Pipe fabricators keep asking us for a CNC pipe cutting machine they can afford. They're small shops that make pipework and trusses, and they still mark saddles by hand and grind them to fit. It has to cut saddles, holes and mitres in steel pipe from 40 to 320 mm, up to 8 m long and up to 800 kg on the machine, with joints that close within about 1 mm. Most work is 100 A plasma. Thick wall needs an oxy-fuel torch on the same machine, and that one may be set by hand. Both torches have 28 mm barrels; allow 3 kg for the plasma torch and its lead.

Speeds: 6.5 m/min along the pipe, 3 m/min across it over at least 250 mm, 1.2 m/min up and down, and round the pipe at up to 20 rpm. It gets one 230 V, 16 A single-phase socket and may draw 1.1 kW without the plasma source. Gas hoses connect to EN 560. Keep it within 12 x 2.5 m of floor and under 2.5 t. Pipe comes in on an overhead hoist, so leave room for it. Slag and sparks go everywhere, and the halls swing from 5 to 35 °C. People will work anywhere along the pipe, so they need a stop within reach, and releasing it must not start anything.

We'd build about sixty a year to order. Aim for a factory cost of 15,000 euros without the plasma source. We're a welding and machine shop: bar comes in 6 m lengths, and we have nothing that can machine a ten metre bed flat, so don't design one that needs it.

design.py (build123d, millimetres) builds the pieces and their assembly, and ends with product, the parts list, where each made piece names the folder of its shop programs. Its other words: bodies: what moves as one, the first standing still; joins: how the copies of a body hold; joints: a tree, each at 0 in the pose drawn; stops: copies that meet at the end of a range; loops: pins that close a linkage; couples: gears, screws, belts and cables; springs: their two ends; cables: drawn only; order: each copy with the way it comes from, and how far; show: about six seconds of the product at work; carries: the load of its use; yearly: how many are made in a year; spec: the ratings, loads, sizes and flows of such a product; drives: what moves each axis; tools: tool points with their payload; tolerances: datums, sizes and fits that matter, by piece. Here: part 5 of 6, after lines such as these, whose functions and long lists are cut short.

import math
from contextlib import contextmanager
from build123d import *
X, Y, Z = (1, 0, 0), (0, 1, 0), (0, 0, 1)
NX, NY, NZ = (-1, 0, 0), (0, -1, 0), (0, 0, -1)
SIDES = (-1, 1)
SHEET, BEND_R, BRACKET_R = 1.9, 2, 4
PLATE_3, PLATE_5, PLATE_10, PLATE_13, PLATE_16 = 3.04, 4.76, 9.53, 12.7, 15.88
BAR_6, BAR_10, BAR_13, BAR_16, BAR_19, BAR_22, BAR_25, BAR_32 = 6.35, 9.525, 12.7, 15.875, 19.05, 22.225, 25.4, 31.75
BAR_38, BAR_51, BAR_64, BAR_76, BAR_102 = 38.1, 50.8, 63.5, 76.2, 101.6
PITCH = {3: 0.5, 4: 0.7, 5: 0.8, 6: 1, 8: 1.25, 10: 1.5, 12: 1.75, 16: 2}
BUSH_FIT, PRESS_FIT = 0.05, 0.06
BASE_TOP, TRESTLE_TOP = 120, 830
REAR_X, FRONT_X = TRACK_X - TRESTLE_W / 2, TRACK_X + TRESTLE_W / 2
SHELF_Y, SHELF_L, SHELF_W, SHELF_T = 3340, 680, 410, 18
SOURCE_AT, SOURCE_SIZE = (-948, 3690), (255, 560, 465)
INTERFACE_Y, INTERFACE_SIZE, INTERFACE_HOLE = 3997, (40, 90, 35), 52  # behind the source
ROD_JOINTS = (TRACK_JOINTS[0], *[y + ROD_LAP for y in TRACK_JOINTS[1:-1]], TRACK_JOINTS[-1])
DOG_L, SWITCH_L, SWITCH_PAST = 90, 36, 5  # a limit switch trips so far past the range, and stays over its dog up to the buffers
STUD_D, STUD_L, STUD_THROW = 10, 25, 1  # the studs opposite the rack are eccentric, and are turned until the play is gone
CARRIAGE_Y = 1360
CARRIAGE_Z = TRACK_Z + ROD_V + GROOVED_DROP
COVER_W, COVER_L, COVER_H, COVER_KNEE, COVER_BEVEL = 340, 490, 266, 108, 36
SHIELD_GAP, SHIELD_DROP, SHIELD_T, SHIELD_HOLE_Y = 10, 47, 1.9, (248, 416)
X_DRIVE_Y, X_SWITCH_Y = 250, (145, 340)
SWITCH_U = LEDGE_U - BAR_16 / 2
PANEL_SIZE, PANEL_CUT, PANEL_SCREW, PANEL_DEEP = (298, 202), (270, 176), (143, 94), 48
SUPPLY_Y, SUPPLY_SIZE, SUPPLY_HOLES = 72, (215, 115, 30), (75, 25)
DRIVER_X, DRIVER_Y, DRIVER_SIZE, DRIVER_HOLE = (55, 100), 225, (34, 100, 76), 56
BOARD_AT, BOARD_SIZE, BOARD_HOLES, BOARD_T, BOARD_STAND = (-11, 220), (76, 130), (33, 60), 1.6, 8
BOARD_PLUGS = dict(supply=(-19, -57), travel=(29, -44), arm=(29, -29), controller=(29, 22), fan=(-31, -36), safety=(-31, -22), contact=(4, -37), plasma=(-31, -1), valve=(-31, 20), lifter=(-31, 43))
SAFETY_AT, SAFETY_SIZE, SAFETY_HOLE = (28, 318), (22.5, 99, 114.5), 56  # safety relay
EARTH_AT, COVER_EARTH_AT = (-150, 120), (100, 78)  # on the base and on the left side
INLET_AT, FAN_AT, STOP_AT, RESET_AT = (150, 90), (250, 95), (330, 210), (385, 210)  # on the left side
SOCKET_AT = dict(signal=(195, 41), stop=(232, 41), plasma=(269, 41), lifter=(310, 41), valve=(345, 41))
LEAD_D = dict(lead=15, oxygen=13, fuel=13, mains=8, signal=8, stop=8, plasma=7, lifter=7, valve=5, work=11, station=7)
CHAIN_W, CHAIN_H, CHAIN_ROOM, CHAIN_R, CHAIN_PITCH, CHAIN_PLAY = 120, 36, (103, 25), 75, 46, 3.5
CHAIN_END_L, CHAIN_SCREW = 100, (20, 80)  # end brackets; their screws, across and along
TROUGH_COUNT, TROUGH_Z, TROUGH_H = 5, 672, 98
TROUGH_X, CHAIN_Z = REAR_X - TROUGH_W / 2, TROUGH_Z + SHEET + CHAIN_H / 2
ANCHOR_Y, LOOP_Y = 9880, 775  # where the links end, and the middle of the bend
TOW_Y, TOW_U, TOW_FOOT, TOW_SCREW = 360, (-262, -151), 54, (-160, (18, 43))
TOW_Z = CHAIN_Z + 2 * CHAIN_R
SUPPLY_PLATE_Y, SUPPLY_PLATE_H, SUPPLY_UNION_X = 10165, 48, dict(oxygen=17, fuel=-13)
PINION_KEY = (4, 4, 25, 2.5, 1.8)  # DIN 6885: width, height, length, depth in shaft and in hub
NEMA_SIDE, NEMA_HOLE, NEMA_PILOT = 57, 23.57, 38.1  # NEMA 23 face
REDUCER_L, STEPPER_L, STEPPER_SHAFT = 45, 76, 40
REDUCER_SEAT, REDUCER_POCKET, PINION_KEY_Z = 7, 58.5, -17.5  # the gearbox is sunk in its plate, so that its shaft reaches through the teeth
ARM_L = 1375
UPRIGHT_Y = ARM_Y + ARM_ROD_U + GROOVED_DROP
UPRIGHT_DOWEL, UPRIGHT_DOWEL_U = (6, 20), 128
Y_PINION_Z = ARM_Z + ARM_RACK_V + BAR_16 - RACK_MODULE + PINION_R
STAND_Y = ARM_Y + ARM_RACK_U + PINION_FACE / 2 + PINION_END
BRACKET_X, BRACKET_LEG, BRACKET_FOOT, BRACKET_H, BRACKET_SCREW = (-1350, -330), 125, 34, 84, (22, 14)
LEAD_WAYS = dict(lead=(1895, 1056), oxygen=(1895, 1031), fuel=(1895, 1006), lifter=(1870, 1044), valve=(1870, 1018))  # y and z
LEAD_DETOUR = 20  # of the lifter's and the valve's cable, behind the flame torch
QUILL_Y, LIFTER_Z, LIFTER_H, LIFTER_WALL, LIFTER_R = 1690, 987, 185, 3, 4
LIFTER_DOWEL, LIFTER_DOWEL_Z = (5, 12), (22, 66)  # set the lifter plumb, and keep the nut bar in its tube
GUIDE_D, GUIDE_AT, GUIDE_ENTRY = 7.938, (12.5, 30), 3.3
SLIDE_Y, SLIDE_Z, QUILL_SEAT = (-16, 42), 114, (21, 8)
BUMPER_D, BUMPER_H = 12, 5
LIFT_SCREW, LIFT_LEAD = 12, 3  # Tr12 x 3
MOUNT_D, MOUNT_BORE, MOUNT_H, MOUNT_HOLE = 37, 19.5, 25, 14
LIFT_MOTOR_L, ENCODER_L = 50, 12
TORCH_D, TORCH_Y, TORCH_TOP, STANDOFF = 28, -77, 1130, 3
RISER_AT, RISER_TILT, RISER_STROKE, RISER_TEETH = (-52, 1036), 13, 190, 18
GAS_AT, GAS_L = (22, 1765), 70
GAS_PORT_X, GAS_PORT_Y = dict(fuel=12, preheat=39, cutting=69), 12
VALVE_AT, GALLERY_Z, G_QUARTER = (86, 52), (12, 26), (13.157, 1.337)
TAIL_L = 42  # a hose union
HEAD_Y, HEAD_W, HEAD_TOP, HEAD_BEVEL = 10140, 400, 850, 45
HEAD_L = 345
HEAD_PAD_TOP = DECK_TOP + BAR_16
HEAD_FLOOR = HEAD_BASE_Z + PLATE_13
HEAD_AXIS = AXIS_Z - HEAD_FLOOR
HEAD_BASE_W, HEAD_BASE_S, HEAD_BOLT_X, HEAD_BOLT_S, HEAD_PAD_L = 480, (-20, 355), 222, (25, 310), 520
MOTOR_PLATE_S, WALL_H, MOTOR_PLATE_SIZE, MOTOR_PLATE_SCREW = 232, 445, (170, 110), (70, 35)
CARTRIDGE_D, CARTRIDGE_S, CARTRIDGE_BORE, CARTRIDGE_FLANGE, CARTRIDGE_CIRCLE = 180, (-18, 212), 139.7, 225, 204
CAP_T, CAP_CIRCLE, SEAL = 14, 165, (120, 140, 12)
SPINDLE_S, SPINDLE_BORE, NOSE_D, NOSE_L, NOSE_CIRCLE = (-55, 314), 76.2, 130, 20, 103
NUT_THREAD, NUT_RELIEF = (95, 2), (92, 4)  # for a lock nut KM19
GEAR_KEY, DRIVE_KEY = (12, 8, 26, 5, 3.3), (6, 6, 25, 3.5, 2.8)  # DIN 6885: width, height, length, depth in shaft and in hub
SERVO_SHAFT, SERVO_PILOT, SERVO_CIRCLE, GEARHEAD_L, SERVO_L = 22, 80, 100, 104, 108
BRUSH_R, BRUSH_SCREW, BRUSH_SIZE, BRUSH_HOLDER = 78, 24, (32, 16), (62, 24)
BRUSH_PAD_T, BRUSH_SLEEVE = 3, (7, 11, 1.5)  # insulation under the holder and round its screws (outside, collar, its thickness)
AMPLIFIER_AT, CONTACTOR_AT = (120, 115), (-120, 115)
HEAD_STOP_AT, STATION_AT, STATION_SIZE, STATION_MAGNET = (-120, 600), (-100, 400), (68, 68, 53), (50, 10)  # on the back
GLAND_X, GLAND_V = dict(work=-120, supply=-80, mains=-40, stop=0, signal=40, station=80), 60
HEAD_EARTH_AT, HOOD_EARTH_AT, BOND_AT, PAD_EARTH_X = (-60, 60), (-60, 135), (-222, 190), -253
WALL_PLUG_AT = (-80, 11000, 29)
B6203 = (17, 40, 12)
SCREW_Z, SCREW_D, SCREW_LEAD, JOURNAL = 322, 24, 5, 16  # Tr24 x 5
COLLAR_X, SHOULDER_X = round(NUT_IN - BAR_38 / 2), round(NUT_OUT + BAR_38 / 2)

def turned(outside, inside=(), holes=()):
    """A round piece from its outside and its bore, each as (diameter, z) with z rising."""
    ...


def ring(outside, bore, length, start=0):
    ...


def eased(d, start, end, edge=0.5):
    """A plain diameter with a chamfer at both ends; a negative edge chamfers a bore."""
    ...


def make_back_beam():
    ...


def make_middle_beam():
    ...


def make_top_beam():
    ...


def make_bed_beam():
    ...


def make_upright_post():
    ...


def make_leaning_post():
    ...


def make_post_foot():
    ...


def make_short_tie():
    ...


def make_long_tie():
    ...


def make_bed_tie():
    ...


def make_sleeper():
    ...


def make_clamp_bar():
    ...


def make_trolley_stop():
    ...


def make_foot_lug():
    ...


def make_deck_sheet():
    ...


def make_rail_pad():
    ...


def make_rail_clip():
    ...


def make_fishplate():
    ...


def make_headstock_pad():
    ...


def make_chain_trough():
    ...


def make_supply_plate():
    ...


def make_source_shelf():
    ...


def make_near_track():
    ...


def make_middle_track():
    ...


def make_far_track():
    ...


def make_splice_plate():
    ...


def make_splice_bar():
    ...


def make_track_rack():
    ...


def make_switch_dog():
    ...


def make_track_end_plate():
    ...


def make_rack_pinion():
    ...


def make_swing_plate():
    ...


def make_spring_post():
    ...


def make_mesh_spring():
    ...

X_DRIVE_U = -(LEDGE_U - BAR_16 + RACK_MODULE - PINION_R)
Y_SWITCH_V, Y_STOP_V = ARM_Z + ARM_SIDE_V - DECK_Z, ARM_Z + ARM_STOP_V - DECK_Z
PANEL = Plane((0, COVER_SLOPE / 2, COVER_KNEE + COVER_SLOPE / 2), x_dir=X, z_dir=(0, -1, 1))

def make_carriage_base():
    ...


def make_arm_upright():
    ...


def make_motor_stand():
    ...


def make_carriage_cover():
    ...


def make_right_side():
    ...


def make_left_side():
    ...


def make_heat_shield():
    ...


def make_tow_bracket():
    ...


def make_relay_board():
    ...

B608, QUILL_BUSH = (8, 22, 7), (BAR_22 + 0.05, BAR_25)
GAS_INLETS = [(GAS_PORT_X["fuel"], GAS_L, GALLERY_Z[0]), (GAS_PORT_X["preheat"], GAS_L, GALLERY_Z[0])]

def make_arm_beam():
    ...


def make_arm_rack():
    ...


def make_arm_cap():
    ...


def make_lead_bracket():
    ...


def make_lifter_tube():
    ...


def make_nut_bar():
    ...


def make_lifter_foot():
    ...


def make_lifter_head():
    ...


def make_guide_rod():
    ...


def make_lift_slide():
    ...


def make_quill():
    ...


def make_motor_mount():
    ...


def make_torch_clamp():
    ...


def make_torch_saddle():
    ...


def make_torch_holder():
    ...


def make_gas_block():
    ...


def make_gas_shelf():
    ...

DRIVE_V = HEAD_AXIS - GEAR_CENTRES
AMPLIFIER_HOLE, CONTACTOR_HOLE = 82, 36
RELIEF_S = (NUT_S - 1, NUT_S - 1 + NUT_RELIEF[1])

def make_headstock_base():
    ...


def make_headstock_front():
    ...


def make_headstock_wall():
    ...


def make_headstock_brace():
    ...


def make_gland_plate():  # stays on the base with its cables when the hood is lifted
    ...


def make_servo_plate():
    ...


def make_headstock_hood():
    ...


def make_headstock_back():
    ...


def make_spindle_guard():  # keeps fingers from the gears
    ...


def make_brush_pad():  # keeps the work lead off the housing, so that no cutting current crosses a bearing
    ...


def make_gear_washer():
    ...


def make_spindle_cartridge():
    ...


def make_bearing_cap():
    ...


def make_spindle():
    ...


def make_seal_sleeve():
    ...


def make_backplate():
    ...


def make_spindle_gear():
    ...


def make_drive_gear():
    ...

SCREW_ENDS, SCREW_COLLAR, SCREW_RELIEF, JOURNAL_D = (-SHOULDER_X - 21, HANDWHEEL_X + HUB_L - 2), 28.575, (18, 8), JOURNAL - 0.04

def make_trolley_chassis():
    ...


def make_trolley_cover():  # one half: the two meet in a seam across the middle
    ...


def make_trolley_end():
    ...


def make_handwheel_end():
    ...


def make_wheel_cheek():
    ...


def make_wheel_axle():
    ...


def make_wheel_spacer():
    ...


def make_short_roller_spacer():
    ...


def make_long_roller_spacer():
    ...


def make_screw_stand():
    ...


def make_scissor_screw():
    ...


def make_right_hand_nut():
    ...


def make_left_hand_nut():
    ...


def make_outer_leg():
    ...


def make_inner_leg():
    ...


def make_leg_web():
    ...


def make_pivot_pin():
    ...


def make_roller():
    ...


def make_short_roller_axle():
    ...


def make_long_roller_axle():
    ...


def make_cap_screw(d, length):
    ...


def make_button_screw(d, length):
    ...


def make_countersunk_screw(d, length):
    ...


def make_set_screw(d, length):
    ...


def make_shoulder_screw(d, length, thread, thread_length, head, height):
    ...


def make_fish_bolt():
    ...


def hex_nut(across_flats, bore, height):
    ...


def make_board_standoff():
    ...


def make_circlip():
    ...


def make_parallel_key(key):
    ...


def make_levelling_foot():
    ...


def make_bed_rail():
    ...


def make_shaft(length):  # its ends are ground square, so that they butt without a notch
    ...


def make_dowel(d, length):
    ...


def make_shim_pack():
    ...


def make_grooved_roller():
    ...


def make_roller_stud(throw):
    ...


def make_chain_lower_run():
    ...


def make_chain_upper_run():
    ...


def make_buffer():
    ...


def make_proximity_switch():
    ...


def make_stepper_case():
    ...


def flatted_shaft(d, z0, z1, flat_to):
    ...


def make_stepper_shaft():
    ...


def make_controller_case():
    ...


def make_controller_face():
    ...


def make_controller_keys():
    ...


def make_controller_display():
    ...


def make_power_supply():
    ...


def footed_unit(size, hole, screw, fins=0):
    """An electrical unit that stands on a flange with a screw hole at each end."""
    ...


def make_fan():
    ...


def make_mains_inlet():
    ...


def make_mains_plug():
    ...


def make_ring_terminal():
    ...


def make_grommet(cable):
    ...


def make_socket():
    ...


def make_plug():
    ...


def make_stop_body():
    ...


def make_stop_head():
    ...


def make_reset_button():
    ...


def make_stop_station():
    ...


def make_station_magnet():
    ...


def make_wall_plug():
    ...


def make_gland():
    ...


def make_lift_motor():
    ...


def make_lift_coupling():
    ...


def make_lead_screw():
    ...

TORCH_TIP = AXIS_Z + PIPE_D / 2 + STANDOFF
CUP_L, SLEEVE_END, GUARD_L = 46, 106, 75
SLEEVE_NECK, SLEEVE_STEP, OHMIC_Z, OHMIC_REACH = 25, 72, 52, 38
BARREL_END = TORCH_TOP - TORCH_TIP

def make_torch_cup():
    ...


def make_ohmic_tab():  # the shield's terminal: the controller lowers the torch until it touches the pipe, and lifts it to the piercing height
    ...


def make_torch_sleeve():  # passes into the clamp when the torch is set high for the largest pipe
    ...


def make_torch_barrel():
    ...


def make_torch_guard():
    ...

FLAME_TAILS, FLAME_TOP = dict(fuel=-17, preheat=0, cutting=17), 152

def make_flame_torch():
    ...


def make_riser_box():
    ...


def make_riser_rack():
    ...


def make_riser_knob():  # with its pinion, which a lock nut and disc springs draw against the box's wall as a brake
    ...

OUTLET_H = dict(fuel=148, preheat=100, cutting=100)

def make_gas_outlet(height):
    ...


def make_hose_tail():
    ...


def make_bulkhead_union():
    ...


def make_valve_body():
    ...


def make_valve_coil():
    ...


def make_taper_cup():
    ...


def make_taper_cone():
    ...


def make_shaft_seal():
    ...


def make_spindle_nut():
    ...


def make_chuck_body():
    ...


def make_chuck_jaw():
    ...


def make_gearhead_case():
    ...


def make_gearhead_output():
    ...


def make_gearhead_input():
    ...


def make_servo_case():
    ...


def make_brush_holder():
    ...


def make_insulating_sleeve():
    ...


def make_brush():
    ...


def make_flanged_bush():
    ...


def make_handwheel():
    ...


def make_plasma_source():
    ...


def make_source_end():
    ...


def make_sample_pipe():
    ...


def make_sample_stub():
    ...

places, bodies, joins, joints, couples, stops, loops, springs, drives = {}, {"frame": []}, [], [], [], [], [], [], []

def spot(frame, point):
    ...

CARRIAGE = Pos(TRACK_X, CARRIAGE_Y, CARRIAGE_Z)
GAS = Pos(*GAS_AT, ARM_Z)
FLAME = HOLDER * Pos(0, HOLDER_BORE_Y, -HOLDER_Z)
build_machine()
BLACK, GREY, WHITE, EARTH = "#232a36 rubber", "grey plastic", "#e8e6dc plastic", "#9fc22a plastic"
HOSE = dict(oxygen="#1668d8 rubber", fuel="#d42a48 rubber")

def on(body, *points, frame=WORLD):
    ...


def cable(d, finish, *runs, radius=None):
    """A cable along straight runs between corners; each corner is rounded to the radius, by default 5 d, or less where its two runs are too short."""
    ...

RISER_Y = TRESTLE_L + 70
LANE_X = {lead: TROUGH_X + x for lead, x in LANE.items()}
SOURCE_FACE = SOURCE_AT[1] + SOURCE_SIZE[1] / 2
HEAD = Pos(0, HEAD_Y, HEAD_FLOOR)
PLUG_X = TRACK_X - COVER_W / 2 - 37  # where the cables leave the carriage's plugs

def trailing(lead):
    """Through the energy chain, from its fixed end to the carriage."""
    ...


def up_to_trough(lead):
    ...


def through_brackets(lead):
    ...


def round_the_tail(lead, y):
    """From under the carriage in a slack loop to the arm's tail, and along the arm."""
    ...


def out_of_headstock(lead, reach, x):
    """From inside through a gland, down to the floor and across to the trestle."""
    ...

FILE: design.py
def lay_trailing_leads():
    x, low = LANE_X["lead"], LEAD_D["lead"] / 2
    riser = on("frame", (SOURCE_AT[0], SOURCE_FACE, 260), (SOURCE_AT[0], SOURCE_FACE + 250, 260), (x - 25, SOURCE_FACE + 400, 200), (x - 25, SOURCE_FACE + 700, low), (x - 25, RISER_Y + 30, low), (x, RISER_Y + 30, CHAIN_Z))
    torch = (0, QUILL_Y + TORCH_Y)
    loop = on("arm", (-150, *LEAD_WAYS["lead"]), (-112, 1815, 1098), (-248, 1745, 1205)) + on("lift", (-238, 1700, 1290), (-160, 1663, 1316), (-75, 1630, 1290), (*torch, 1228), (*torch, TORCH_TOP + GUARD_L - 10))
    cable(LEAD_D["lead"], BLACK, riser, trailing("lead"), round_the_tail("lead", 2060), loop, radius=85)
    ohmic = on("lift", (2 - OHMIC_REACH, 0, OHMIC_Z + 2.5), (2 - OHMIC_REACH, 0, OHMIC_Z + 20), (-12, 12, SLEEVE_END), (-28, 14, 160), (-28, 14, 192), (-11.5, 11.5, 215), (-11.5, 11.5, BARREL_END + GUARD_L), (-5, 5, BARREL_END + GUARD_L + 12), frame=Pos(*torch, TORCH_TIP))
    cable(2, BLACK, ohmic)
    for gas, y, inlet in (("oxygen", 2035, GAS_INLETS[1]), ("fuel", 2010, GAS_INLETS[0])):
        x, z, tail = TROUGH_X + SUPPLY_UNION_X[gas], TROUGH_Z + TROUGH_H - SUPPLY_PLATE_H / 2, SUPPLY_PLATE_Y - PLATE_3 - TAIL_L
        start = on("frame", (x, tail, z), (x, tail - 25, z), (LANE_X[gas], ANCHOR_Y + CHAIN_END_L + 25, CHAIN_Z))
        end = on("arm", (inlet[0], GAS_L + TAIL_L + 51, inlet[2]), (inlet[0], GAS_L + TAIL_L, inlet[2]), frame=GAS)
        cable(LEAD_D[gas], HOSE[gas], start, trailing(gas), round_the_tail(gas, y), on("arm", (-150, *LEAD_WAYS[gas])), end, radius=85)
    (cx, cs), (ax, s) = CONTACTOR_AT, AMPLIFIER_AT
    box = Pos(SOURCE_AT[0], INTERFACE_Y + INTERFACE_SIZE[0] / 2, BASE_TOP + SHELF_T + 18)
    starts = dict(
        mains=on("frame", (cx + 12, cs + 29, 72), (cx + 12, 190, 72), (GLAND_X["mains"], 250, GLAND_V), frame=HEAD) + out_of_headstock("mains", 100, LANE_X["mains"]),
        stop=on("frame", (cx + 22.5, cs + 16, 72), (GLAND_X["stop"], cs + 16, 72), (GLAND_X["stop"], 250, GLAND_V), frame=HEAD) + out_of_headstock("stop", 115, LANE_X["stop"]),
        signal=on("frame", (ax - 18, s + 73, 100), (ax - 18, 230, 100), (GLAND_X["signal"], 290, GLAND_V), frame=HEAD) + out_of_headstock("signal", 130, LANE_X["signal"]),
        plasma=on("frame", (-25, 0, 0), (-25, 60, 0), frame=box) + on("frame", (LANE_X["plasma"], SOURCE_FACE + 200, 150), (LANE_X["plasma"], SOURCE_FACE + 400, LEAD_D["plasma"] / 2)))
    for k, (lead, start) in enumerate(starts.items()):
        y, z = SOCKET_AT.get(lead, (INLET_AT[0], INLET_AT[1] - 12))
        y, z, out, turn, high = CARRIAGE_Y + y, CARRIAGE_Z + z, PLUG_X - 110, CARRIAGE_Y + TOW_Y + CHAIN_END_L + 80 - 12 * k, TOW_Z + 50 - 10 * k
        plug = on("carriage", (LANE_X[lead], turn, TOW_Z), (out, turn, high), (out, y, high), (out, y, z), (PLUG_X, y, z))
        cable(LEAD_D[lead], BLACK, start, up_to_trough(lead), trailing(lead), plug, radius=85)
    s = CARTRIDGE_S[1] + CAP_T + BRUSH_PAD_T + 11
    brush = on("frame", (-BRUSH_HOLDER[0] / 2, s, HEAD_AXIS + BRUSH_R), (-160, s, HEAD_AXIS + BRUSH_R), (-172, 262, 450), (-172, 262, 150), (GLAND_X["work"], 280, GLAND_V), frame=HEAD)
    x, y, socket = REAR_X - 12, SOURCE_FACE + 100, SOURCE_AT[0] - 50
    cable(LEAD_D["work"], BLACK, brush, out_of_headstock("work", 80, x), on("frame", (x, y, LEAD_D["work"] / 2), (x, y, 190), (socket, y, 190), (socket, SOURCE_FACE, 190)))
    cable(7, BLACK, on("frame", (25, 0, 0), (25, 45, 0), (50, 45, 50), (50, SOURCE_FACE - box.position.Y, 50), frame=box))  # arc voltage, start and arc established
    cable(2, BLACK, on("frame", (0, 0, 0), (0, 30, 0), (0, 30, 97), frame=box))  # the sensing wire leaves the torch lead's sleeve


def lay_arm_leads():
    def from_plug(lead, out, low, tail):
        (y, z), (lane, high) = SOCKET_AT[lead], LEAD_WAYS[lead]
        y, z = CARRIAGE_Y + y, CARRIAGE_Z + z
        return on("carriage", (PLUG_X, y, z), (PLUG_X - out, y, z), (PLUG_X - out, lane, low)) + on("arm", (BRACKET_X[0] - tail, lane, low), (BRACKET_X[0] - tail, lane, high)) + through_brackets(lead)

    def past_torch(lead, end):
        """Out of the way of the flame torch's valves, which come down with the riser."""
        lane, high = LEAD_WAYS[lead]
        return on("arm", (-150, lane, high), (-100, lane + LEAD_DETOUR, high), (end, lane + LEAD_DETOUR, high))

    motor_top = LIFTER_Z + LIFTER_H + MOUNT_H + LIFT_MOTOR_L
    cable(LEAD_D["lifter"], GREY, from_plug("lifter", 70, 958, 105), past_torch("lifter", 0), on("arm", (0, 1850, 1170), (-4, 1770, motor_top - 15), (0, QUILL_Y + 18, motor_top - 8)))
    switch = (0, QUILL_Y + GUIDE_AT[1])
    cable(3, GREY, on("arm", (*switch, LIFTER_Z + LIFTER_H + SWITCH_L - PLATE_10 - 0.8), (*switch, motor_top - 20), (0, QUILL_Y + 17.5, motor_top - 20)))
    coil = spot(GAS, (VALVE_AT[0], VALVE_AT[1] + 14, BAR_38 + 66))
    cable(LEAD_D["valve"], WHITE, from_plug("valve", 38, CARRIAGE_Z + SOCKET_AT["valve"][1], 80), past_torch("valve", 120), on("arm", (coil[0], coil[1] + 24, coil[2]), coil))
    for gas, hose, rise, over, height in (("fuel", "fuel", 1255, (-49, 1827), 1335), ("preheat", "oxygen", 1235, (-12, 1780), 1310), ("cutting", "oxygen", 1200, (28, 1735), 1290)):
        outlet = spot(GAS, (GAS_PORT_X[gas], GAS_PORT_Y, BAR_38 + OUTLET_H[gas]))
        bend, tail = [(FLAME_TAILS[gas], 0, z) for z in ((height - RISER_AT[1]) / math.cos(math.radians(RISER_TILT)), FLAME_TOP)]
        cable(LEAD_D[hose], HOSE[hose], on("arm", outlet, (*outlet[:2], rise), (*over, height)), on("arm", bend, frame=FLAME), on("riser", tail, frame=FLAME), radius=120)


def wire_headstock():
    def run(d, finish, *points):
        cable(d, finish, on("frame", *points, frame=HEAD))

    (cx, cs), (ax, s), gland = CONTACTOR_AT, AMPLIFIER_AT, GLAND_X["supply"]
    plug = [WALL_PLUG_AT[1] - 130 - HEAD_Y, WALL_PLUG_AT[2] - HEAD_FLOOR]
    run(10, BLACK, (gland, *plug), (gland, plug[0] - 100, plug[1]), (gland, HEAD_L + 110, GLAND_V), (gland, HEAD_L, GLAND_V), (gland, 260, GLAND_V), (cx - 10, 195, 48), (cx - 10, cs + 29, 48))
    run(3.5, EARTH, (cx + 22.5, cs - 10, 20), (HEAD_EARTH_AT[0], cs - 10, 2), (HEAD_EARTH_AT[0], HEAD_EARTH_AT[1] + 16, 2))
    x, v, inside = -HOOD_EARTH_AT[0], HOOD_EARTH_AT[1], HEAD_L - 2.5
    run(3.5, EARTH, (x - 16, inside, v), (0, inside, v), (cx + 14, 240, v), (cx + 14, cs + 20, v), (cx + 14, cs + 20, 82))  # hood
    (x, y), pad, low = BOND_AT, HEAD_BOLT_S[1], HEAD_PAD_TOP - HEAD_FLOOR + 2
    run(3.5, EARTH, (x, y + 16, 2), (x, y + 35, 2), (PAD_EARTH_X, y + 60, 5), (PAD_EARTH_X, pad - 45, low), (PAD_EARTH_X, pad - 16, low))  # bed
    run(8, BLACK, (cx + 22.5, cs, 60), (ax - 30, cs, 60))  # contactor to servo drive
    flange = MOTOR_PLATE_S - GEARHEAD_L
    run(8, BLACK, (ax - 10, flange - 35, 160), (ax - 10, flange - 35, DRIVE_V), (40, flange - 35, DRIVE_V))  # servo power
    run(6, GREY, (ax - 10, s - 55, 160), (ax - 10, s - 55, 250), (ax - 10, flange - SERVO_L + 12, DRIVE_V), (35, flange - SERVO_L + 12, DRIVE_V))  # servo encoder
    x, v = -HEAD_STOP_AT[0], HEAD_STOP_AT[1]
    run(5, GREY, (x, HEAD_L + SHEET - 47, v), (x, 262, v), (150, 262, 480), (130, 262, 220), (cx, cs, 200), (cx, cs, 82))  # stop button
    (x, v), gland, out = STATION_AT, GLAND_X["station"], HEAD_L + SHEET + STATION_MAGNET[1] + STATION_SIZE[2] / 2
    run(LEAD_D["station"], BLACK, (cx + 22.5, cs + 4, 40), (60, cs + 4, 40), (gland, 260, GLAND_V), (gland, out + 50, GLAND_V), (gland, out + 50, 200), (-x, out, 290), (-x, out, v - STATION_SIZE[1] / 2))


def wire_carriage():
    def run(d, finish, *points):
        cable(d, finish, on("carriage", *points, frame=CARRIAGE))

    def board(plug, height):
        x, y = BOARD_AT[0] + BOARD_PLUGS[plug][0], BOARD_AT[1] + BOARD_PLUGS[plug][1]
        return [(x, y, PLATE_13 + BOARD_STAND + BOARD_T), (x, y, height)]

    def controller(x, v, reach=25):
        return [tuple(PANEL.from_local_coords((x, v, -PANEL_DEEP - z))) for z in (reach, 0)]

    wall, terminals, step_top = -COVER_W / 2, 8 - SUPPLY_SIZE[0] / 2, PLATE_13 + 16
    run(7, BLACK, (wall + 28, *INLET_AT), (terminals, *INLET_AT), (terminals, SUPPLY_Y + 40, INLET_AT[1] - 10), (terminals, SUPPLY_Y + 40, step_top))  # inlet to power supply
    run(3.5, EARTH, (wall + 20, INLET_AT[0] + 5, INLET_AT[1] - 23.5), (EARTH_AT[0], INLET_AT[0] + 5, PLATE_13 + 2), (EARTH_AT[0], EARTH_AT[1] + 16, PLATE_13 + 2))
    y, z = COVER_EARTH_AT
    run(3.5, EARTH, (wall + SHEET + 2.5, y + 16, z), (wall + SHEET + 2.5, y + 24, z), (wall + 10, INLET_AT[0] - 13.5, z))
    run(6, BLACK, *board("supply", 68), (terminals, SUPPLY_Y - 25, 68), (terminals, SUPPLY_Y - 25, step_top))
    run(7, GREY, *board("controller", 75), (18, 195, 100), *controller(18, 20, 35))
    for finish, side in zip((BLACK, "red plastic"), SIDES):
        (x, y, z), top = board("fan", 120)[0], 120 + 2 * side
        run(1.6, finish, (x, y + 1.25 * side, z), (x, y + 1.25 * side, top), (wall + 15, FAN_AT[0] - 50, top), (wall + 15, FAN_AT[0] - 30, top - 5))
    (sx, sy), relay_top = SAFETY_AT, PLATE_13 + SAFETY_SIZE[2]

    def safety(x, z):
        """The way to a terminal in the safety relay's front."""
        return [(sx + x, sy - SAFETY_SIZE[0] / 2 - 20, z), (sx + x, sy - SAFETY_SIZE[0] / 2, z)]

    run(6, BLACK, *board("contact", 62), *safety(-27, 62))  # the drives' supply, out and back
    run(4, GREY, *board("safety", 92), *safety(-42, 92))  # the safety relay's supply
    for (y, z), x in ((STOP_AT, -42), (RESET_AT, -34)):
        run(4, GREY, (sx - SAFETY_SIZE[1] / 2, sy + x / 2 + 19, relay_top - 12), (x - 8, sy + x / 2 + 19, relay_top - 12), (x - 8, sy + x / 2 + 19, 228), (wall + 70, y, 228), (wall + 70, y, z), (wall + 47, y, z))
    run(4, GREY, (sx + 30, sy, relay_top), (sx + 30, sy, 205), *controller(70, 75, 20))  # the controller's stop input
    inner = wall + SHEET + 7.5
    y, z = SOCKET_AT["stop"]
    run(5, GREY, *safety(-34, 76)[::-1], (-45, 200, 76), (inner + 22, 200, 60), (inner + 22, y, z), (inner, y, z))  # stop loop, contactor coil and mirror contact
    y, z = SOCKET_AT["plasma"]
    run(4, GREY, *board("plasma", 56), (-55, 208, 56), (inner + 18, 208, 52), (inner + 18, y, z), (inner, y, z))  # start contact and 24 V
    run(4, GREY, (inner, y, z), (inner + 24, y, z), (inner + 26, y + 20, 160), *controller(-125, 45))  # divided arc voltage, arc established and touch
    y, z = SOCKET_AT["signal"]
    run(5, GREY, (inner, y, z), (inner + 22, y, z), (inner + 35, y - 8, 125), *controller(-115, 15))  # step, direction and alarm
    for lead, height in (("valve", 62), ("lifter", 50)):
        y, z = SOCKET_AT[lead]
        lane = board(lead, height)[1][0] + 16 * (lead == "valve")
        run(4, BLACK, *board(lead, height), (lane, y, height), (inner + 25, y, z), (inner, y, z))
    y, z = SOCKET_AT["lifter"]
    run(4, GREY, (inner, y, z), (inner + 20, y, z), (inner + 35, y - 10, 170), *controller(-110, 60))  # the lifter's encoder and switch
    top, motor_top = PLATE_13 + DRIVER_SIZE[2], PLATE_13 + REDUCER_SEAT + REDUCER_L + STEPPER_L
    for axis, x, height in zip(("travel", "arm"), DRIVER_X, (112, 124)):
        run(5, BLACK, *board(axis, height), (x, board(axis, height)[1][1], height), (x, board(axis, height)[1][1], top))
        run(5, GREY, (x, DRIVER_Y - 12, top), (x, DRIVER_Y - 12, 150), *controller(x, 55, 35))
    run(6, BLACK, (DRIVER_X[0], DRIVER_Y + 20, top), (DRIVER_X[0], DRIVER_Y + 20, 118), (-30, DRIVER_Y + 6, 118), (-40, X_DRIVE_Y, motor_top - 6), (X_DRIVE_U + NEMA_SIDE / 2, X_DRIVE_Y, motor_top - 6))
    y, z = STAND_Y - CARRIAGE_Y - REDUCER_SEAT - REDUCER_L - STEPPER_L + 6, Y_PINION_Z - CARRIAGE_Z
    run(6, BLACK, (DRIVER_X[1], DRIVER_Y + 20, top), (DRIVER_X[1], DRIVER_Y + 20, z), (NEMA_SIDE / 2 + 22, y, z), (NEMA_SIDE / 2, y, z))
    for y, x, height in zip(X_SWITCH_Y, (SWITCH_U, SWITCH_U + 15), (95, 200)):
        run(3, BLACK, (SWITCH_U, y, SWITCH_L - 5.5), (SWITCH_U, y, height), *controller(x, height - 125, 15))
    y, z = UPRIGHT_Y - CARRIAGE_Y + SWITCH_L - 1, PLATE_13 + Y_SWITCH_V
    run(3, BLACK, (0, y, z), (0, y + 9.3, z), (20, y + 9.3, 150), (40, y - 10, 228), *controller(40, 80, 40))


lay_trailing_leads()
lay_arm_leads()
wire_headstock()
wire_carriage()


def copies(piece, shape):
    return [place * shape for place in places[piece]]


def made(folder, material, finish, **words):
    return {"folder": folder, "material": material, "finish": finish, **words}


def bought(name, material, finish, grams, **words):
    return {"bought": name, "material": material, "finish": finish, "grams": grams, **words}


def thread(male, d, starts, along, length, pitch=None):
    return [{"male": male, "d": d, "pitch": pitch or PITCH[d], "from": list(p), "to": list(Vector(p) + Vector(along) * length)} for p in starts]


S235, DC01, C45, BRONZE, AL_6061, AL_6063 = "mild steel S235", "steel DC01", "steel C45", "phosphor bronze", "aluminium 6061-T6", "aluminium 6063-T6"
S355, SHAFT_STEEL, SPRING_STEEL, STAINLESS, PLYWOOD, LAMINATE = "structural steel S355", "hardened shaft steel", "spring steel", "stainless steel 304", "plywood", "phenolic laminate"
YELLOW, RED, LEG_BLACK, LIFTER_GREY = "#e2ba40 paint", "#d92432 paint", "#1a202c paint", "#22303f paint"
STEPPER = "stepper motor NEMA 23, 2 N m, 3 A, with planetary gearbox 5:1, keyed shaft 12"
LIFT_MOTOR = "planetary gear motor 36 mm, 24 V, 400 rpm, 0.35 N m, with encoder"
SERVO_MOTOR = "AC servo motor 230 V 750 W, 2.4 N m, 3000 rpm, with encoder"
RACK_SET = "rack and pinion set, module 1, steel C45: racks 16 x 16 drilled, pinion 24 teeth, bore 12 with keyway"
REDUCER = "planetary reducer 90 mm, 20:1"
SPINDLE_BEARING = "taper roller bearing 32020, 100 x 150 x 32"
CHUCK = "three-jaw self-centring chuck 250, front mounting, with jaws whose outer step opens to 321 mm"
CONTROLLER = "CNC cutting controller with 7 inch display, stop input, and torch height control with touch input and PWM output, 24 V 15 W"
PLASMA_TORCH = "plasma machine torch 100 A, barrel 28, with ohmic sensing and 23 m lead"
TORCH_RISER = "hand rack and pinion torch riser, module 1, 18 teeth, rack 16 x 16, stroke 190, with knob and disc-spring friction brake 0.4 N m"
SOURCE = "plasma power source 100 A, with its own supply"
OXYGEN_VALVE = "cartridge solenoid valve 2/2 for oxygen, M16 x 1.5, with its O-rings, 24 V 6 W"
WORK_BRUSH = "sprung copper-graphite brush 16 x 32 in its holder, 100 A"
STOP_BUTTON = "emergency stop mushroom button, 22 mm, latching, 2 NC contacts, 10 A"
STOP_STATION = "emergency stop station on a pot magnet of 200 N, latching, 2 NC contacts, 10 A, on a spiral lead that reaches 12 m"
GUIDE_ROLLER = "grooved track roller LFR5201 for a 12 mm shaft, sealed, on a concentric stud M10"
ECCENTRIC_ROLLER = "grooved track roller LFR5201 for a 12 mm shaft, sealed, on an eccentric stud M10"
ENERGY_CHAIN = "energy chain 25 x 103, R75, gliding, 10.3 m, closed against sparks by snap-open lids, with two dividers and end brackets with tie combs"
GAS_TAIL = "with swivel nut to EN 560, tail and ferrule for 6.3 mm gas hose"
PLANNED = {  # threads between pieces that are both made here, and fine threads
    "Scissor screw": sum((thread(True, SCREW_D, [(0, 0, side * (COLLAR_X + SCREW_RELIEF[1]))], (0, 0, side), SHOULDER_X - COLLAR_X - SCREW_RELIEF[1], SCREW_LEAD) for side in SIDES), []),
    "nut": thread(False, SCREW_D, [(BAR_38 / 2, 0, 0)], NX, BAR_38, SCREW_LEAD),
    "Spindle": thread(True, NUT_THREAD[0], [(0, 0, RELIEF_S[1])], Z, SPINDLE_S[1] - RELIEF_S[1], NUT_THREAD[1]),
    "Lift slide": thread(False, LIFT_SCREW, [(0, 0, BAR_25)], NZ, BAR_25 - QUILL_SEAT[1], LIFT_LEAD),
    "Lifter head": thread(False, 8, [(0, GUIDE_AT[1], 0)], Z, PLATE_10, 1),
}

if __name__ == "__main__":
    assembly = Compound(children=[
        *copies("Bed beam", make_bed_beam()),  # Bed beam
        *copies("Bed tie", make_bed_tie()),  # Bed tie
        *copies("Long tie", make_long_tie()),  # Long tie
        *copies("Middle beam", make_middle_beam()),  # Middle beam
        *copies("Post foot", make_post_foot()),  # Post foot
        *copies("Short tie", make_short_tie()),  # Short tie
        *copies("Back beam", make_back_beam()),  # Back beam
        *copies("Foot lug", make_foot_lug()),  # Foot lug
        *copies("Upright post", make_upright_post()),  # Upright post
        *copies("Leaning post", make_leaning_post()),  # Leaning post
        *copies("Top beam", make_top_beam()),  # Top beam
        *copies("Chain trough", make_chain_trough()),  # Chain trough
        *copies("Supply plate", make_supply_plate()),  # Supply plate
        *copies("Sleeper", make_sleeper()),  # Sleeper
        *copies("Clamp bar", make_clamp_bar()),  # Clamp bar
        *copies("Deck sheet", make_deck_sheet()),  # Deck sheet
        *copies("Rail pad", make_rail_pad()),  # Rail pad
        *copies("Headstock pad", make_headstock_pad()),  # Headstock pad
        *copies("Trolley stop", make_trolley_stop()),  # Trolley stop
        *copies("Fishplate", make_fishplate()),  # Fishplate
        *copies("Rail clip", make_rail_clip()),  # Rail clip
        *copies("Near track", make_near_track()),  # Near track
        *copies("Middle track", make_middle_track()),  # Middle track
        *copies("Far track", make_far_track()),  # Far track
        *copies("Splice bar", make_splice_bar()),  # Splice bar
        *copies("Splice plate", make_splice_plate()),  # Splice plate
        *copies("Switch dog", make_switch_dog()),  # Switch dog
        *copies("Track end plate", make_track_end_plate()),  # Track end plate
        *copies("Headstock base", make_headstock_base()),  # Headstock base
        *copies("Headstock front", make_headstock_front()),  # Headstock front
        *copies("Headstock wall", make_headstock_wall()),  # Headstock wall
        *copies("Headstock brace", make_headstock_brace()),  # Headstock brace
        *copies("Gland plate", make_gland_plate()),  # Gland plate
        *copies("Spindle", make_spindle()),  # Spindle
        *copies("Bearing cap", make_bearing_cap()),  # Bearing cap
        *copies("Spindle cartridge", make_spindle_cartridge()),  # Spindle cartridge
        *copies("Seal sleeve", make_seal_sleeve()),  # Seal sleeve
        *copies("Servo plate", make_servo_plate()),  # Servo plate
        *copies("Drive gear", make_drive_gear()),  # Drive gear
        *copies("Spindle gear", make_spindle_gear()),  # Spindle gear
        *copies("Headstock hood", make_headstock_hood()),  # Headstock hood
        *copies("Headstock back", make_headstock_back()),  # Headstock back
        *copies("Spindle guard", make_spindle_guard()),  # Spindle guard
        *copies("Gear washer", make_gear_washer()),  # Gear washer
        *copies("Brush pad", make_brush_pad()),  # Brush pad
        *copies("Backplate", make_backplate()),  # Backplate
        *copies("Trolley chassis", make_trolley_chassis()),  # Trolley chassis
        *copies("Wheel axle", make_wheel_axle()),  # Wheel axle
        *copies("Wheel spacer", make_wheel_spacer()),  # Wheel spacer
        *copies("Short roller spacer", make_short_roller_spacer()),  # Short roller spacer
        *copies("Long roller spacer", make_long_roller_spacer()),  # Long roller spacer
        *copies("Wheel cheek", make_wheel_cheek()),  # Wheel cheek
        *copies("Scissor screw", make_scissor_screw()),  # Scissor screw
        *copies("Right-hand nut", make_right_hand_nut()),  # Right-hand nut
        *copies("Left-hand nut", make_left_hand_nut()),  # Left-hand nut
        *copies("Screw stand", make_screw_stand()),  # Screw stand
        *copies("Outer leg", make_outer_leg()),  # Outer leg
        *copies("Inner leg", make_inner_leg()),  # Inner leg
        *copies("Trolley cover", make_trolley_cover()),  # Trolley cover
        *copies("Trolley end", make_trolley_end()),  # Trolley end
        *copies("Handwheel end", make_handwheel_end()),  # Handwheel end
        *copies("Pivot pin", make_pivot_pin()),  # Pivot pin
        *copies("Leg web", make_leg_web()),  # Leg web
        *copies("Long roller axle", make_long_roller_axle()),  # Long roller axle
        *copies("Short roller axle", make_short_roller_axle()),  # Short roller axle
        *copies("Roller", make_roller()),  # Roller
        *copies("Carriage base", make_carriage_base()),  # Carriage base
        *copies("Arm upright", make_arm_upright()),  # Arm upright
        *copies("Motor stand", make_motor_stand()),  # Motor stand
        *copies("Tow bracket", make_tow_bracket()),  # Tow bracket
        *copies("Relay board", make_relay_board()),  # Relay board
        *copies("Swing plate", make_swing_plate()),  # Swing plate
        *copies("Spring post", make_spring_post()),  # Spring post
        *copies("Mesh spring", make_mesh_spring()),  # Mesh spring
        *copies("Arm beam", make_arm_beam()),  # Arm beam
        *copies("Carriage cover", make_carriage_cover()),  # Carriage cover
        *copies("Left side", make_left_side()),  # Left side
        *copies("Right side", make_right_side()),  # Right side
        *copies("Heat shield", make_heat_shield()),  # Heat shield
        *copies("Arm cap", make_arm_cap()),  # Arm cap
        *copies("Lead bracket", make_lead_bracket()),  # Lead bracket
        *copies("Lifter tube", make_lifter_tube()),  # Lifter tube
        *copies("Nut bar", make_nut_bar()),  # Nut bar
        *copies("Lifter head", make_lifter_head()),  # Lifter head
        *copies("Motor mount", make_motor_mount()),  # Motor mount
        *copies("Guide rod", make_guide_rod()),  # Guide rod
        *copies("Lift slide", make_lift_slide()),  # Lift slide
        *copies("Quill", make_quill()),  # Quill
        *copies("Lifter foot", make_lifter_foot()),  # Lifter foot
        *copies("Torch clamp", make_torch_clamp()),  # Torch clamp
        *copies("Torch saddle", make_torch_saddle()),  # Torch saddle
        *copies("Gas block", make_gas_block()),  # Gas block
        *copies("Gas shelf", make_gas_shelf()),  # Gas shelf
        *copies("Torch holder", make_torch_holder()),  # Torch holder
        *copies("Source shelf", make_source_shelf()),  # Source shelf
        *copies("Levelling foot", make_levelling_foot()),  # Levelling foot
        *copies("Bed rail", make_bed_rail()),  # Bed rail
        *copies("Fish bolt M10x20", make_fish_bolt()),  # Fish bolt M10x20
        *copies("Near rod", make_shaft(ROD_JOINTS[1] - ROD_JOINTS[0])),  # Near rod
        *copies("Middle rod", make_shaft(ROD_JOINTS[2] - ROD_JOINTS[1])),  # Middle rod
        *copies("Far rod", make_shaft(ROD_JOINTS[3] - ROD_JOINTS[2])),  # Far rod
        *copies("Arm rod", make_shaft(ARM_L)),  # Arm rod
        *copies("Guide roller", make_grooved_roller()),  # Guide roller
        *copies("Guide stud", make_roller_stud(0)),  # Guide stud
        *copies("Eccentric roller", make_grooved_roller()),  # Eccentric roller
        *copies("Eccentric stud", make_roller_stud(STUD_THROW)),  # Eccentric stud
        *copies("Shim pack", make_shim_pack()),  # Shim pack
        *copies("Upright dowel", make_dowel(*UPRIGHT_DOWEL)),  # Upright dowel
        *copies("Lifter dowel", make_dowel(*LIFTER_DOWEL)),  # Lifter dowel
        *copies("Energy chain", make_chain_lower_run()),  # Energy chain
        *copies("Energy chain upper run", make_chain_upper_run()),  # Energy chain upper run
        *copies("Buffer", make_buffer()),  # Buffer
        *copies("Limit switch", make_proximity_switch()),  # Limit switch
        *copies("Switch nut", hex_nut(13, 8, 4)),  # Switch nut

        *copies("Stepper motor", make_stepper_case()),  # Stepper motor
        *copies("Stepper shaft", make_stepper_shaft()),  # Stepper shaft
        *copies("Pinion key", make_parallel_key(PINION_KEY)),  # Pinion key
        *copies("Swing screw, thread lock", make_shoulder_screw(8, 12, 6, 11, 13, 5.5)),  # Swing screw, thread lock
        *copies("Foot screw, thread lock", make_shoulder_screw(10, 10, 8, 13, 16, 7)),  # Foot screw, thread lock
        *copies("Power supply", make_power_supply()),  # Power supply
        *copies("Stepper driver", footed_unit(DRIVER_SIZE, DRIVER_HOLE, 4, 7)),  # Stepper driver
        *copies("Safety relay", footed_unit(SAFETY_SIZE, SAFETY_HOLE, 4)),  # Safety relay
        *copies("Plasma interface", footed_unit(INTERFACE_SIZE, INTERFACE_HOLE, 4)),  # Plasma interface
        *copies("Board standoff", make_board_standoff()),  # Board standoff
        *copies("Shield spacer", hex_nut(7, 4, SHIELD_GAP)),  # Shield spacer
        *copies("Fan", make_fan()),  # Fan
        *copies("Mains inlet", make_mains_inlet()),  # Mains inlet
        *copies("Mains plug", make_mains_plug()),  # Mains plug
        *copies("Signal socket", make_socket()),  # Signal socket
        *copies("Stop socket", make_socket()),  # Stop socket
        *copies("Plasma socket", make_socket()),  # Plasma socket
        *copies("Lifter socket", make_socket()),  # Lifter socket
        *copies("Valve socket", make_socket()),  # Valve socket
        *copies("Socket nut", hex_nut(19, 16, 2.5)),  # Socket nut
        *copies("Signal plug", make_plug()),  # Signal plug
        *copies("Stop plug", make_plug()),  # Stop plug
        *copies("Plasma plug", make_plug()),  # Plasma plug
        *copies("Lifter plug", make_plug()),  # Lifter plug
        *copies("Valve plug", make_plug()),  # Valve plug
        *copies("Stop button", make_stop_body()),  # Stop button
        *copies("Stop button head", make_stop_head()),  # Stop button head
        *copies("Stop button ring", ring(29, 22, 6)),  # Stop button ring
        *copies("Reset button", make_reset_button()),  # Reset button
        *copies("Stop station", make_stop_station()),  # Stop station
        *copies("Stop station head", make_stop_head()),  # Stop station head
        *copies("Stop station magnet", make_station_magnet()),  # Stop station magnet
        *copies("Controller", make_controller_case()),  # Controller
        *copies("Controller keys", make_controller_keys()),  # Controller keys
        *copies("Controller face", make_controller_face()),  # Controller face
        *copies("Controller display", make_controller_display()),  # Controller display
        *copies("Lift bearing outer ring", ring(B608[1], 12.6, B608[2])),  # Lift bearing outer ring
        *copies("Lift bearing inner ring", ring(12.5, B608[0], B608[2])),  # Lift bearing inner ring
        *copies("Lead screw", make_lead_screw()),  # Lead screw
        *copies("Lift coupling", make_lift_coupling()),  # Lift coupling
        *copies("Lift motor", make_lift_motor()),  # Lift motor
        *copies("Lift motor shaft", flatted_shaft(6, -13, 14.9, -3)),  # Lift motor shaft
        *copies("Lift encoder", turned(eased(36, LIFT_MOTOR_L, LIFT_MOTOR_L + ENCODER_L, 1.5))),  # Lift encoder
        *copies("Quill bush", ring(QUILL_BUSH[1] + BUSH_FIT, QUILL_BUSH[0], PLATE_10)),  # Quill bush
        *copies("Torch barrel", make_torch_barrel()),  # Torch barrel
        *copies("Torch sleeve", make_torch_sleeve()),  # Torch sleeve
        *copies("Torch cup", make_torch_cup()),  # Torch cup
        *copies("Torch guard", make_torch_guard()),  # Torch guard
        *copies("Torch ohmic tab", make_ohmic_tab()),  # Torch ohmic tab
        *copies("Flame torch", make_flame_torch()),  # Flame torch
        *copies("Riser box", make_riser_box()),  # Riser box
        *copies("Riser rack", make_riser_rack()),  # Riser rack
        *copies("Riser knob", make_riser_knob()),  # Riser knob
        *copies("Oxygen hose tail", make_hose_tail()),  # Oxygen hose tail
        *copies("Fuel hose tail", make_hose_tail()),  # Fuel hose tail
        *copies("Oxygen union", make_bulkhead_union()),  # Oxygen union
        *copies("Oxygen union nut", hex_nut(17, G_QUARTER[0], 5)),  # Oxygen union nut
        *copies("Fuel union", make_bulkhead_union()),  # Fuel union
        *copies("Fuel union nut", hex_nut(17, G_QUARTER[0], 5)),  # Fuel union nut
        *copies("Fuel arrestor", make_gas_outlet(OUTLET_H["fuel"])),  # Fuel arrestor
        *copies("Oxygen arrestor", make_gas_outlet(OUTLET_H["preheat"])),  # Oxygen arrestor
        *copies("Oxygen valve", make_valve_body()),  # Oxygen valve
        *copies("Oxygen valve coil", make_valve_coil()),  # Oxygen valve coil
        *copies("Servo drive", footed_unit((60, 146, 160), AMPLIFIER_HOLE, 5, 10)),  # Servo drive
        *copies("Contactor", footed_unit((45, 58, 82), CONTACTOR_HOLE, 4)),  # Contactor
        *copies("Spindle bearing cup", make_taper_cup()),  # Spindle bearing cup
        *copies("Spindle bearing cone", make_taper_cone()),  # Spindle bearing cone
        *copies("Shaft seal", make_shaft_seal()),  # Shaft seal
        *copies("Spindle nut", make_spindle_nut()),  # Spindle nut
        *copies("Spindle key", make_parallel_key(GEAR_KEY)),  # Spindle key
        *copies("Drive key", make_parallel_key(DRIVE_KEY)),  # Drive key
        *copies("Brush holder", make_brush_holder()),  # Brush holder
        *copies("Brush", make_brush()),  # Brush
        *copies("Insulating sleeve", make_insulating_sleeve()),  # Insulating sleeve
        *copies("Reducer", make_gearhead_case()),  # Reducer
        *copies("Reducer input", make_gearhead_input()),  # Reducer input
        *copies("Reducer output", make_gearhead_output()),  # Reducer output
        *copies("Servo motor", make_servo_case()),  # Servo motor
        *copies("Servo shaft", turned([(19, -69.9), (19, 35)])),  # Servo shaft
        *copies("Cable gland", make_gland()),  # Cable gland
        *copies("Gland nut", hex_nut(24, 20, 3)),  # Gland nut
        *copies("Chuck", make_chuck_body()),  # Chuck
        *copies("Chuck jaw", make_chuck_jaw()),  # Chuck jaw
        *copies("Bearing inner ring", ring(24.4, B6203[0], B6203[2])),  # Bearing inner ring
        *copies("Bearing outer ring", turned(eased(B6203[1], 0, B6203[2], 0.3), [(24.5, 0), (24.5, B6203[2])])),  # Bearing outer ring
        *copies("Screw bush", make_flanged_bush()),  # Screw bush
        *copies("Circlip", make_circlip()),  # Circlip
        *copies("Handwheel", make_handwheel()),  # Handwheel
        *copies("Spring pin", ring(5, 3, 28)),  # Spring pin
        *copies("Plasma source", make_plasma_source()),  # Plasma source
        *copies("Plasma source end", make_source_end()),  # Plasma source end
        *copies("Sample pipe", make_sample_pipe()),  # Sample pipe
        *copies("Sample stub", make_sample_stub()),  # Sample stub
        *copies("Washer M6", ring(12, 6.4, 1.6)),  # Washer M6
        *copies("Washer M8", ring(16, 8.4, 1.6)),  # Washer M8
        *copies("Washer M10", ring(20, 10.5, 2)),  # Washer M10
        *copies("Wide washer M4", ring(12, 4.3, 1)),  # Wide washer M4
        *copies("Washer M12", ring(24, 13, 2.5)),  # Washer M12
        *copies("Bumper ring", ring(BUMPER_D, 7.7, BUMPER_H)),  # Bumper ring
        *copies("Earth ring terminal", make_ring_terminal()),  # Earth ring terminal
        *copies("Wall plug", make_wall_plug()),  # Wall plug
        *copies("Track rack", make_track_rack()),  # Track rack
        *copies("Arm rack", make_arm_rack()),  # Arm rack
        *copies("Rack pinion", make_rack_pinion()),  # Rack pinion
        *copies("Toothed washer M4", ring(8, 4.3, 0.5)),  # Toothed washer M4
        *copies("Grommet 5 mm", make_grommet(5)),  # Grommet 5 mm
        *copies("Grommet 7 mm", make_grommet(7)),  # Grommet 7 mm
        *copies("Grommet 13 mm", make_grommet(13)),  # Grommet 13 mm
        *copies("Grommet 15 mm", make_grommet(15)),  # Grommet 15 mm
        *copies("Nut M3", hex_nut(5.5, 3, 2.4)),  # Nut M3
        *copies("Nut M4", hex_nut(7, 4, 3.2)),  # Nut M4
        *copies("Nut M10, thread lock", hex_nut(16, 10, 8.4)),  # Nut M10, thread lock
        *copies("Bright screw M5x12", make_cap_screw(5, 12)),  # Bright screw M5x12
        *copies("Bright screw M5x30", make_cap_screw(5, 30)),  # Bright screw M5x30
        *copies("Bright screw M5x45", make_cap_screw(5, 45)),  # Bright screw M5x45
        *copies("Bright screw M8x16", make_cap_screw(8, 16)),  # Bright screw M8x16
        *copies("Button screw, thread lock, M3x6", make_button_screw(3, 6)),  # Button screw, thread lock, M3x6
        *copies("Button screw, thread lock, M3x8", make_button_screw(3, 8)),  # Button screw, thread lock, M3x8
        *copies("Button screw, thread lock, M4x6", make_button_screw(4, 6)),  # Button screw, thread lock, M4x6
        *copies("Button screw, thread lock, M4x10", make_button_screw(4, 10)),  # Button screw, thread lock, M4x10
        *copies("Button screw, thread lock, M4x16", make_button_screw(4, 16)),  # Button screw, thread lock, M4x16
        *copies("Button screw, thread lock, M5x8", make_button_screw(5, 8)),  # Button screw, thread lock, M5x8
        *copies("Button screw, thread lock, M5x12", make_button_screw(5, 12)),  # Button screw, thread lock, M5x12
        *copies("Button screw, thread lock, M8x20", make_button_screw(8, 20)),  # Button screw, thread lock, M8x20
        *copies("Cap screw M3x40", make_cap_screw(3, 40)),  # Cap screw M3x40
        *copies("Cap screw M4x12", make_cap_screw(4, 12)),  # Cap screw M4x12
        *copies("Cap screw M4x16", make_cap_screw(4, 16)),  # Cap screw M4x16
        *copies("Cap screw M4x30", make_cap_screw(4, 30)),  # Cap screw M4x30
        *copies("Cap screw M5x16", make_cap_screw(5, 16)),  # Cap screw M5x16
        *copies("Cap screw M5x20", make_cap_screw(5, 20)),  # Cap screw M5x20
        *copies("Cap screw M5x25", make_cap_screw(5, 25)),  # Cap screw M5x25
        *copies("Brush screw, thread lock, M5x35", make_cap_screw(5, 35)),  # Brush screw, thread lock, M5x35
        *copies("Holder screw, thread lock, M6x70", make_cap_screw(6, 70)),  # Holder screw, thread lock, M6x70
        *copies("Cap screw M6x16", make_cap_screw(6, 16)),  # Cap screw M6x16
        *copies("Cap screw M6x25", make_cap_screw(6, 25)),  # Cap screw M6x25
        *copies("Cap screw M8x20", make_cap_screw(8, 20)),  # Cap screw M8x20
        *copies("Cap screw M8x25", make_cap_screw(8, 25)),  # Cap screw M8x25
        *copies("Cap screw M10x30", make_cap_screw(10, 30)),  # Cap screw M10x30
        *copies("Cap screw M10x35", make_cap_screw(10, 35)),  # Cap screw M10x35
        *copies("Cap screw M12x30", make_cap_screw(12, 30)),  # Cap screw M12x30
        *copies("Cap screw M12x90", make_cap_screw(12, 90)),  # Cap screw M12x90
        *copies("Countersunk screw M5x25", make_countersunk_screw(5, 25)),  # Countersunk screw M5x25
        *copies("Countersunk screw M5x16", make_countersunk_screw(5, 16)),  # Countersunk screw M5x16
        *copies("Countersunk screw M8x40", make_countersunk_screw(8, 40)),  # Countersunk screw M8x40
        *copies("Dark screw M4x6", make_button_screw(4, 6)),  # Dark screw M4x6
        *copies("Countersunk screw M6x20", make_countersunk_screw(6, 20)),  # Countersunk screw M6x20
        *copies("Earth screw M4x10", make_cap_screw(4, 10)),  # Earth screw M4x10
        *copies("Gallery plug, thread sealant for oxygen, M8x6", make_set_screw(8, 6)),  # Gallery plug, thread sealant for oxygen, M8x6
        *copies("Gear screw, thread lock, M8x20", make_cap_screw(8, 20)),  # Gear screw, thread lock, M8x20
        *copies("Set screw, thread lock, M3x5", make_set_screw(3, 5)),  # Set screw, thread lock, M3x5
        *copies("Set screw, thread lock, M4x4", make_set_screw(4, 4)),  # Set screw, thread lock, M4x4
        *copies("Spring screw, thread lock, M6x70", make_cap_screw(6, 70)),  # Spring screw, thread lock, M6x70
        *copies("Stop screw M6x20", make_cap_screw(6, 20)),  # Stop screw M6x20
    ])

product = {
    "name": "CNC pipe cutting machine",
    "yearly": 60,
    "pieces": {
        "Bed beam": made("bed_beam", S235, YELLOW),
        "Bed tie": made("bed_tie", S235, YELLOW),
        "Long tie": made("long_tie", S235, "#8d8586 paint"),
        "Middle beam": made("middle_beam", S235, YELLOW),
        "Post foot": made("post_foot", S235, YELLOW),
        "Short tie": made("short_tie", S235, YELLOW),
        "Back beam": made("back_beam", S235, YELLOW),
        "Foot lug": made("foot_lug", S235, YELLOW),
        "Upright post": made("upright_post", S235, YELLOW),
        "Leaning post": made("leaning_post", S235, YELLOW),
        "Top beam": made("top_beam", S235, YELLOW),
        "Chain trough": made("chain_trough", DC01, YELLOW),
        "Supply plate": made("supply_plate", S235, YELLOW),
        "Sleeper": made("sleeper", S235, "black paint"),
        "Clamp bar": made("clamp_bar", S235, "zinc steel"),
        "Deck sheet": made("deck_sheet", S235, "#3b3a39 paint"),
        "Rail pad": made("rail_pad", S235, "black paint"),
        "Headstock pad": made("headstock_pad", S235, "black paint"),
        "Trolley stop": made("trolley_stop", S235, "black paint"),
        "Fishplate": made("fishplate", S235, "blackened steel"),
        "Rail clip": made("rail_clip", S235, "zinc steel"),
        "Near track": made("near_track", AL_6063, "aluminium"),
        "Middle track": made("middle_track", AL_6063, "aluminium"),
        "Far track": made("far_track", AL_6063, "aluminium"),
        "Splice bar": made("splice_bar", S235, "zinc steel"),
        "Splice plate": made("splice_plate", S235, "zinc steel"),
        "Switch dog": made("switch_dog", S235, "zinc steel"),
        "Track end plate": made("track_end_plate", S235, "zinc steel"),
        "Headstock base": made("headstock_base", S235, RED),
        "Headstock front": made("headstock_front", S235, RED),
        "Headstock wall": made("headstock_wall", S235, RED),
        "Headstock brace": made("headstock_brace", S235, RED),
        "Gland plate": made("gland_plate", S235, RED),
        "Spindle": made("spindle", C45, "steel", threads=PLANNED["Spindle"]),
        "Bearing cap": made("bearing_cap", C45, "blackened steel"),
        "Spindle cartridge": made("spindle_cartridge", C45, "blackened steel"),
        "Seal sleeve": made("seal_sleeve", C45, "steel"),
        "Servo plate": made("servo_plate", S235, "zinc steel"),
        "Drive gear": made("drive_gear", C45, "steel"),
        "Spindle gear": made("spindle_gear", C45, "steel"),
        "Headstock hood": made("headstock_hood", DC01, RED),
        "Headstock back": made("headstock_back", DC01, RED),
        "Spindle guard": made("spindle_guard", S235, RED),
        "Gear washer": made("gear_washer", C45, "blackened steel"),
        "Brush pad": made("brush_pad", LAMINATE, "#6b3f22 plastic"),
        "Backplate": made("backplate", C45, "steel"),
        "Trolley chassis": made("trolley_chassis", S235, "zinc steel"),
        "Wheel axle": made("wheel_axle", C45, "steel"),
        "Wheel spacer": made("wheel_spacer", S235, "zinc steel"),
        "Short roller spacer": made("short_roller_spacer", S235, "zinc steel"),
        "Long roller spacer": made("long_roller_spacer", S235, "zinc steel"),
        "Wheel cheek": made("wheel_cheek", S235, "zinc steel"),
        "Scissor screw": made("scissor_screw", C45, "steel", threads=PLANNED["Scissor screw"]),
        "Right-hand nut": made("right_hand_nut", BRONZE, "bronze", threads=PLANNED["nut"]),
        "Left-hand nut": made("left_hand_nut", BRONZE, "bronze", threads=PLANNED["nut"]),
        "Screw stand": made("screw_stand", S235, "zinc steel"),
        "Outer leg": made("outer_leg", S235, LEG_BLACK),
        "Inner leg": made("inner_leg", S235, LEG_BLACK),
        "Trolley cover": made("trolley_cover", DC01, RED),
        "Trolley end": made("trolley_end", DC01, RED),
        "Handwheel end": made("handwheel_end", DC01, RED),
        "Pivot pin": made("pivot_pin", C45, "blackened steel"),
        "Leg web": made("leg_web", S235, LEG_BLACK),
        "Long roller axle": made("long_roller_axle", C45, "steel"),
        "Short roller axle": made("short_roller_axle", C45, "steel"),
        "Roller": made("roller", C45, "blackened steel"),
        "Carriage base": made("carriage_base", AL_6061, "aluminium"),
        "Arm upright": made("arm_upright", AL_6061, "aluminium"),
        "Motor stand": made("motor_stand", AL_6061, "aluminium"),
        "Tow bracket": made("tow_bracket", S355, "black paint"),
        "Relay board": made("relay_board", "FR4", "green plastic"),
        "Swing plate": made("swing_plate", AL_6061, "aluminium"),
        "Spring post": made("spring_post", AL_6061, "aluminium"),
        "Mesh spring": made("mesh_spring", SPRING_STEEL, "steel"),
        "Arm beam": made("arm_beam", AL_6063, "anodised aluminium"),
        "Carriage cover": made("carriage_cover", DC01, RED),
        "Left side": made("left_side", DC01, RED),
        "Right side": made("right_side", DC01, RED),
        "Heat shield": made("heat_shield", STAINLESS, "polished stainless steel"),
        "Arm cap": made("arm_cap", S235, "black paint"),
        "Lead bracket": made("lead_bracket", S355, "black paint"),
        "Lifter tube": made("lifter_tube", AL_6061, LIFTER_GREY),
        "Nut bar": made("nut_bar", S235, "zinc steel"),
        "Lifter head": made("lifter_head", AL_6061, LIFTER_GREY, threads=PLANNED["Lifter head"]),
        "Motor mount": made("motor_mount", AL_6061, "aluminium"),
        "Guide rod": made("guide_rod", SHAFT_STEEL, "steel"),
        "Lift slide": made("lift_slide", BRONZE, "bronze", threads=PLANNED["Lift slide"]),
        "Quill": made("quill", STAINLESS, "stainless steel"),
        "Lifter foot": made("lifter_foot", AL_6061, LIFTER_GREY),
        "Torch clamp": made("torch_clamp", AL_6061, "aluminium"),
        "Torch saddle": made("torch_saddle", AL_6061, "aluminium"),
        "Gas block": made("gas_block", AL_6061, "anodised aluminium"),
        "Gas shelf": made("gas_shelf", S355, "zinc steel"),
        "Torch holder": made("torch_holder", AL_6061, "aluminium"),
        "Source shelf": made("source_shelf", PLYWOOD, "birch"),
        "Levelling foot": bought("levelling foot M16 x 80, base 56, hexagon socket, with locking patch", "steel", "zinc steel", 280, threads=thread(True, 16, [(0, 0, 14)], Z, 81)),
        "Bed rail": bought("light rail 18 kg/m, head machined, drilled, 2 m", "steel", "#2e2f30 steel", 36000),
        "Fish bolt M10x20": {"bought": "ISO4017 M10x20", "finish": "zinc steel"},
        "Near rod": bought("hardened ground shaft 12 h6 x 1235", "hardened shaft steel", "chrome", 1100),
        "Middle rod": bought("hardened ground shaft 12 h6 x 5740", "hardened shaft steel", "chrome", 5100),
        "Far rod": bought("hardened ground shaft 12 h6 x 3145", "hardened shaft steel", "chrome", 2790),
        "Arm rod": bought("hardened ground shaft 12 h6 x 1375", "hardened shaft steel", "chrome", 1220),
        "Guide roller": bought(GUIDE_ROLLER, "bearing steel 100Cr6", "ground steel", 62),
        "Guide stud": bought(GUIDE_ROLLER, "steel", "steel", 80, threads=thread(True, STUD_D, [(0, 0, PLATE_13)], Z, STUD_L - PLATE_13)),
        "Eccentric roller": bought(ECCENTRIC_ROLLER, "bearing steel 100Cr6", "ground steel", 62),
        "Eccentric stud": bought(ECCENTRIC_ROLLER, "steel", "steel", 80, threads=thread(True, STUD_D, [(STUD_THROW, 0, PLATE_13)], Z, STUD_L - PLATE_13)),
        "Shim pack": bought("pack of slotted machinery shims 50 x 50, slot 13, leaves from 0.05 to 2", "stainless steel", "stainless steel", 52),
        "Upright dowel": bought("dowel pin ISO 8734 6 m6 x 20", "hardened steel", "ground steel", 4.4),
        "Lifter dowel": bought("dowel pin ISO 8734 5 m6 x 12", "hardened steel", "ground steel", 1.8),
        "Energy chain": bought(ENERGY_CHAIN, "PA6-GF30", "black plastic", 11000, threads=thread(False, 5, [(side * CHAIN_SCREW[0], ANCHOR_Y - LOOP_Y + CHAIN_SCREW[1], -CHAIN_R - CHAIN_H / 2) for side in SIDES], Z, 7)),
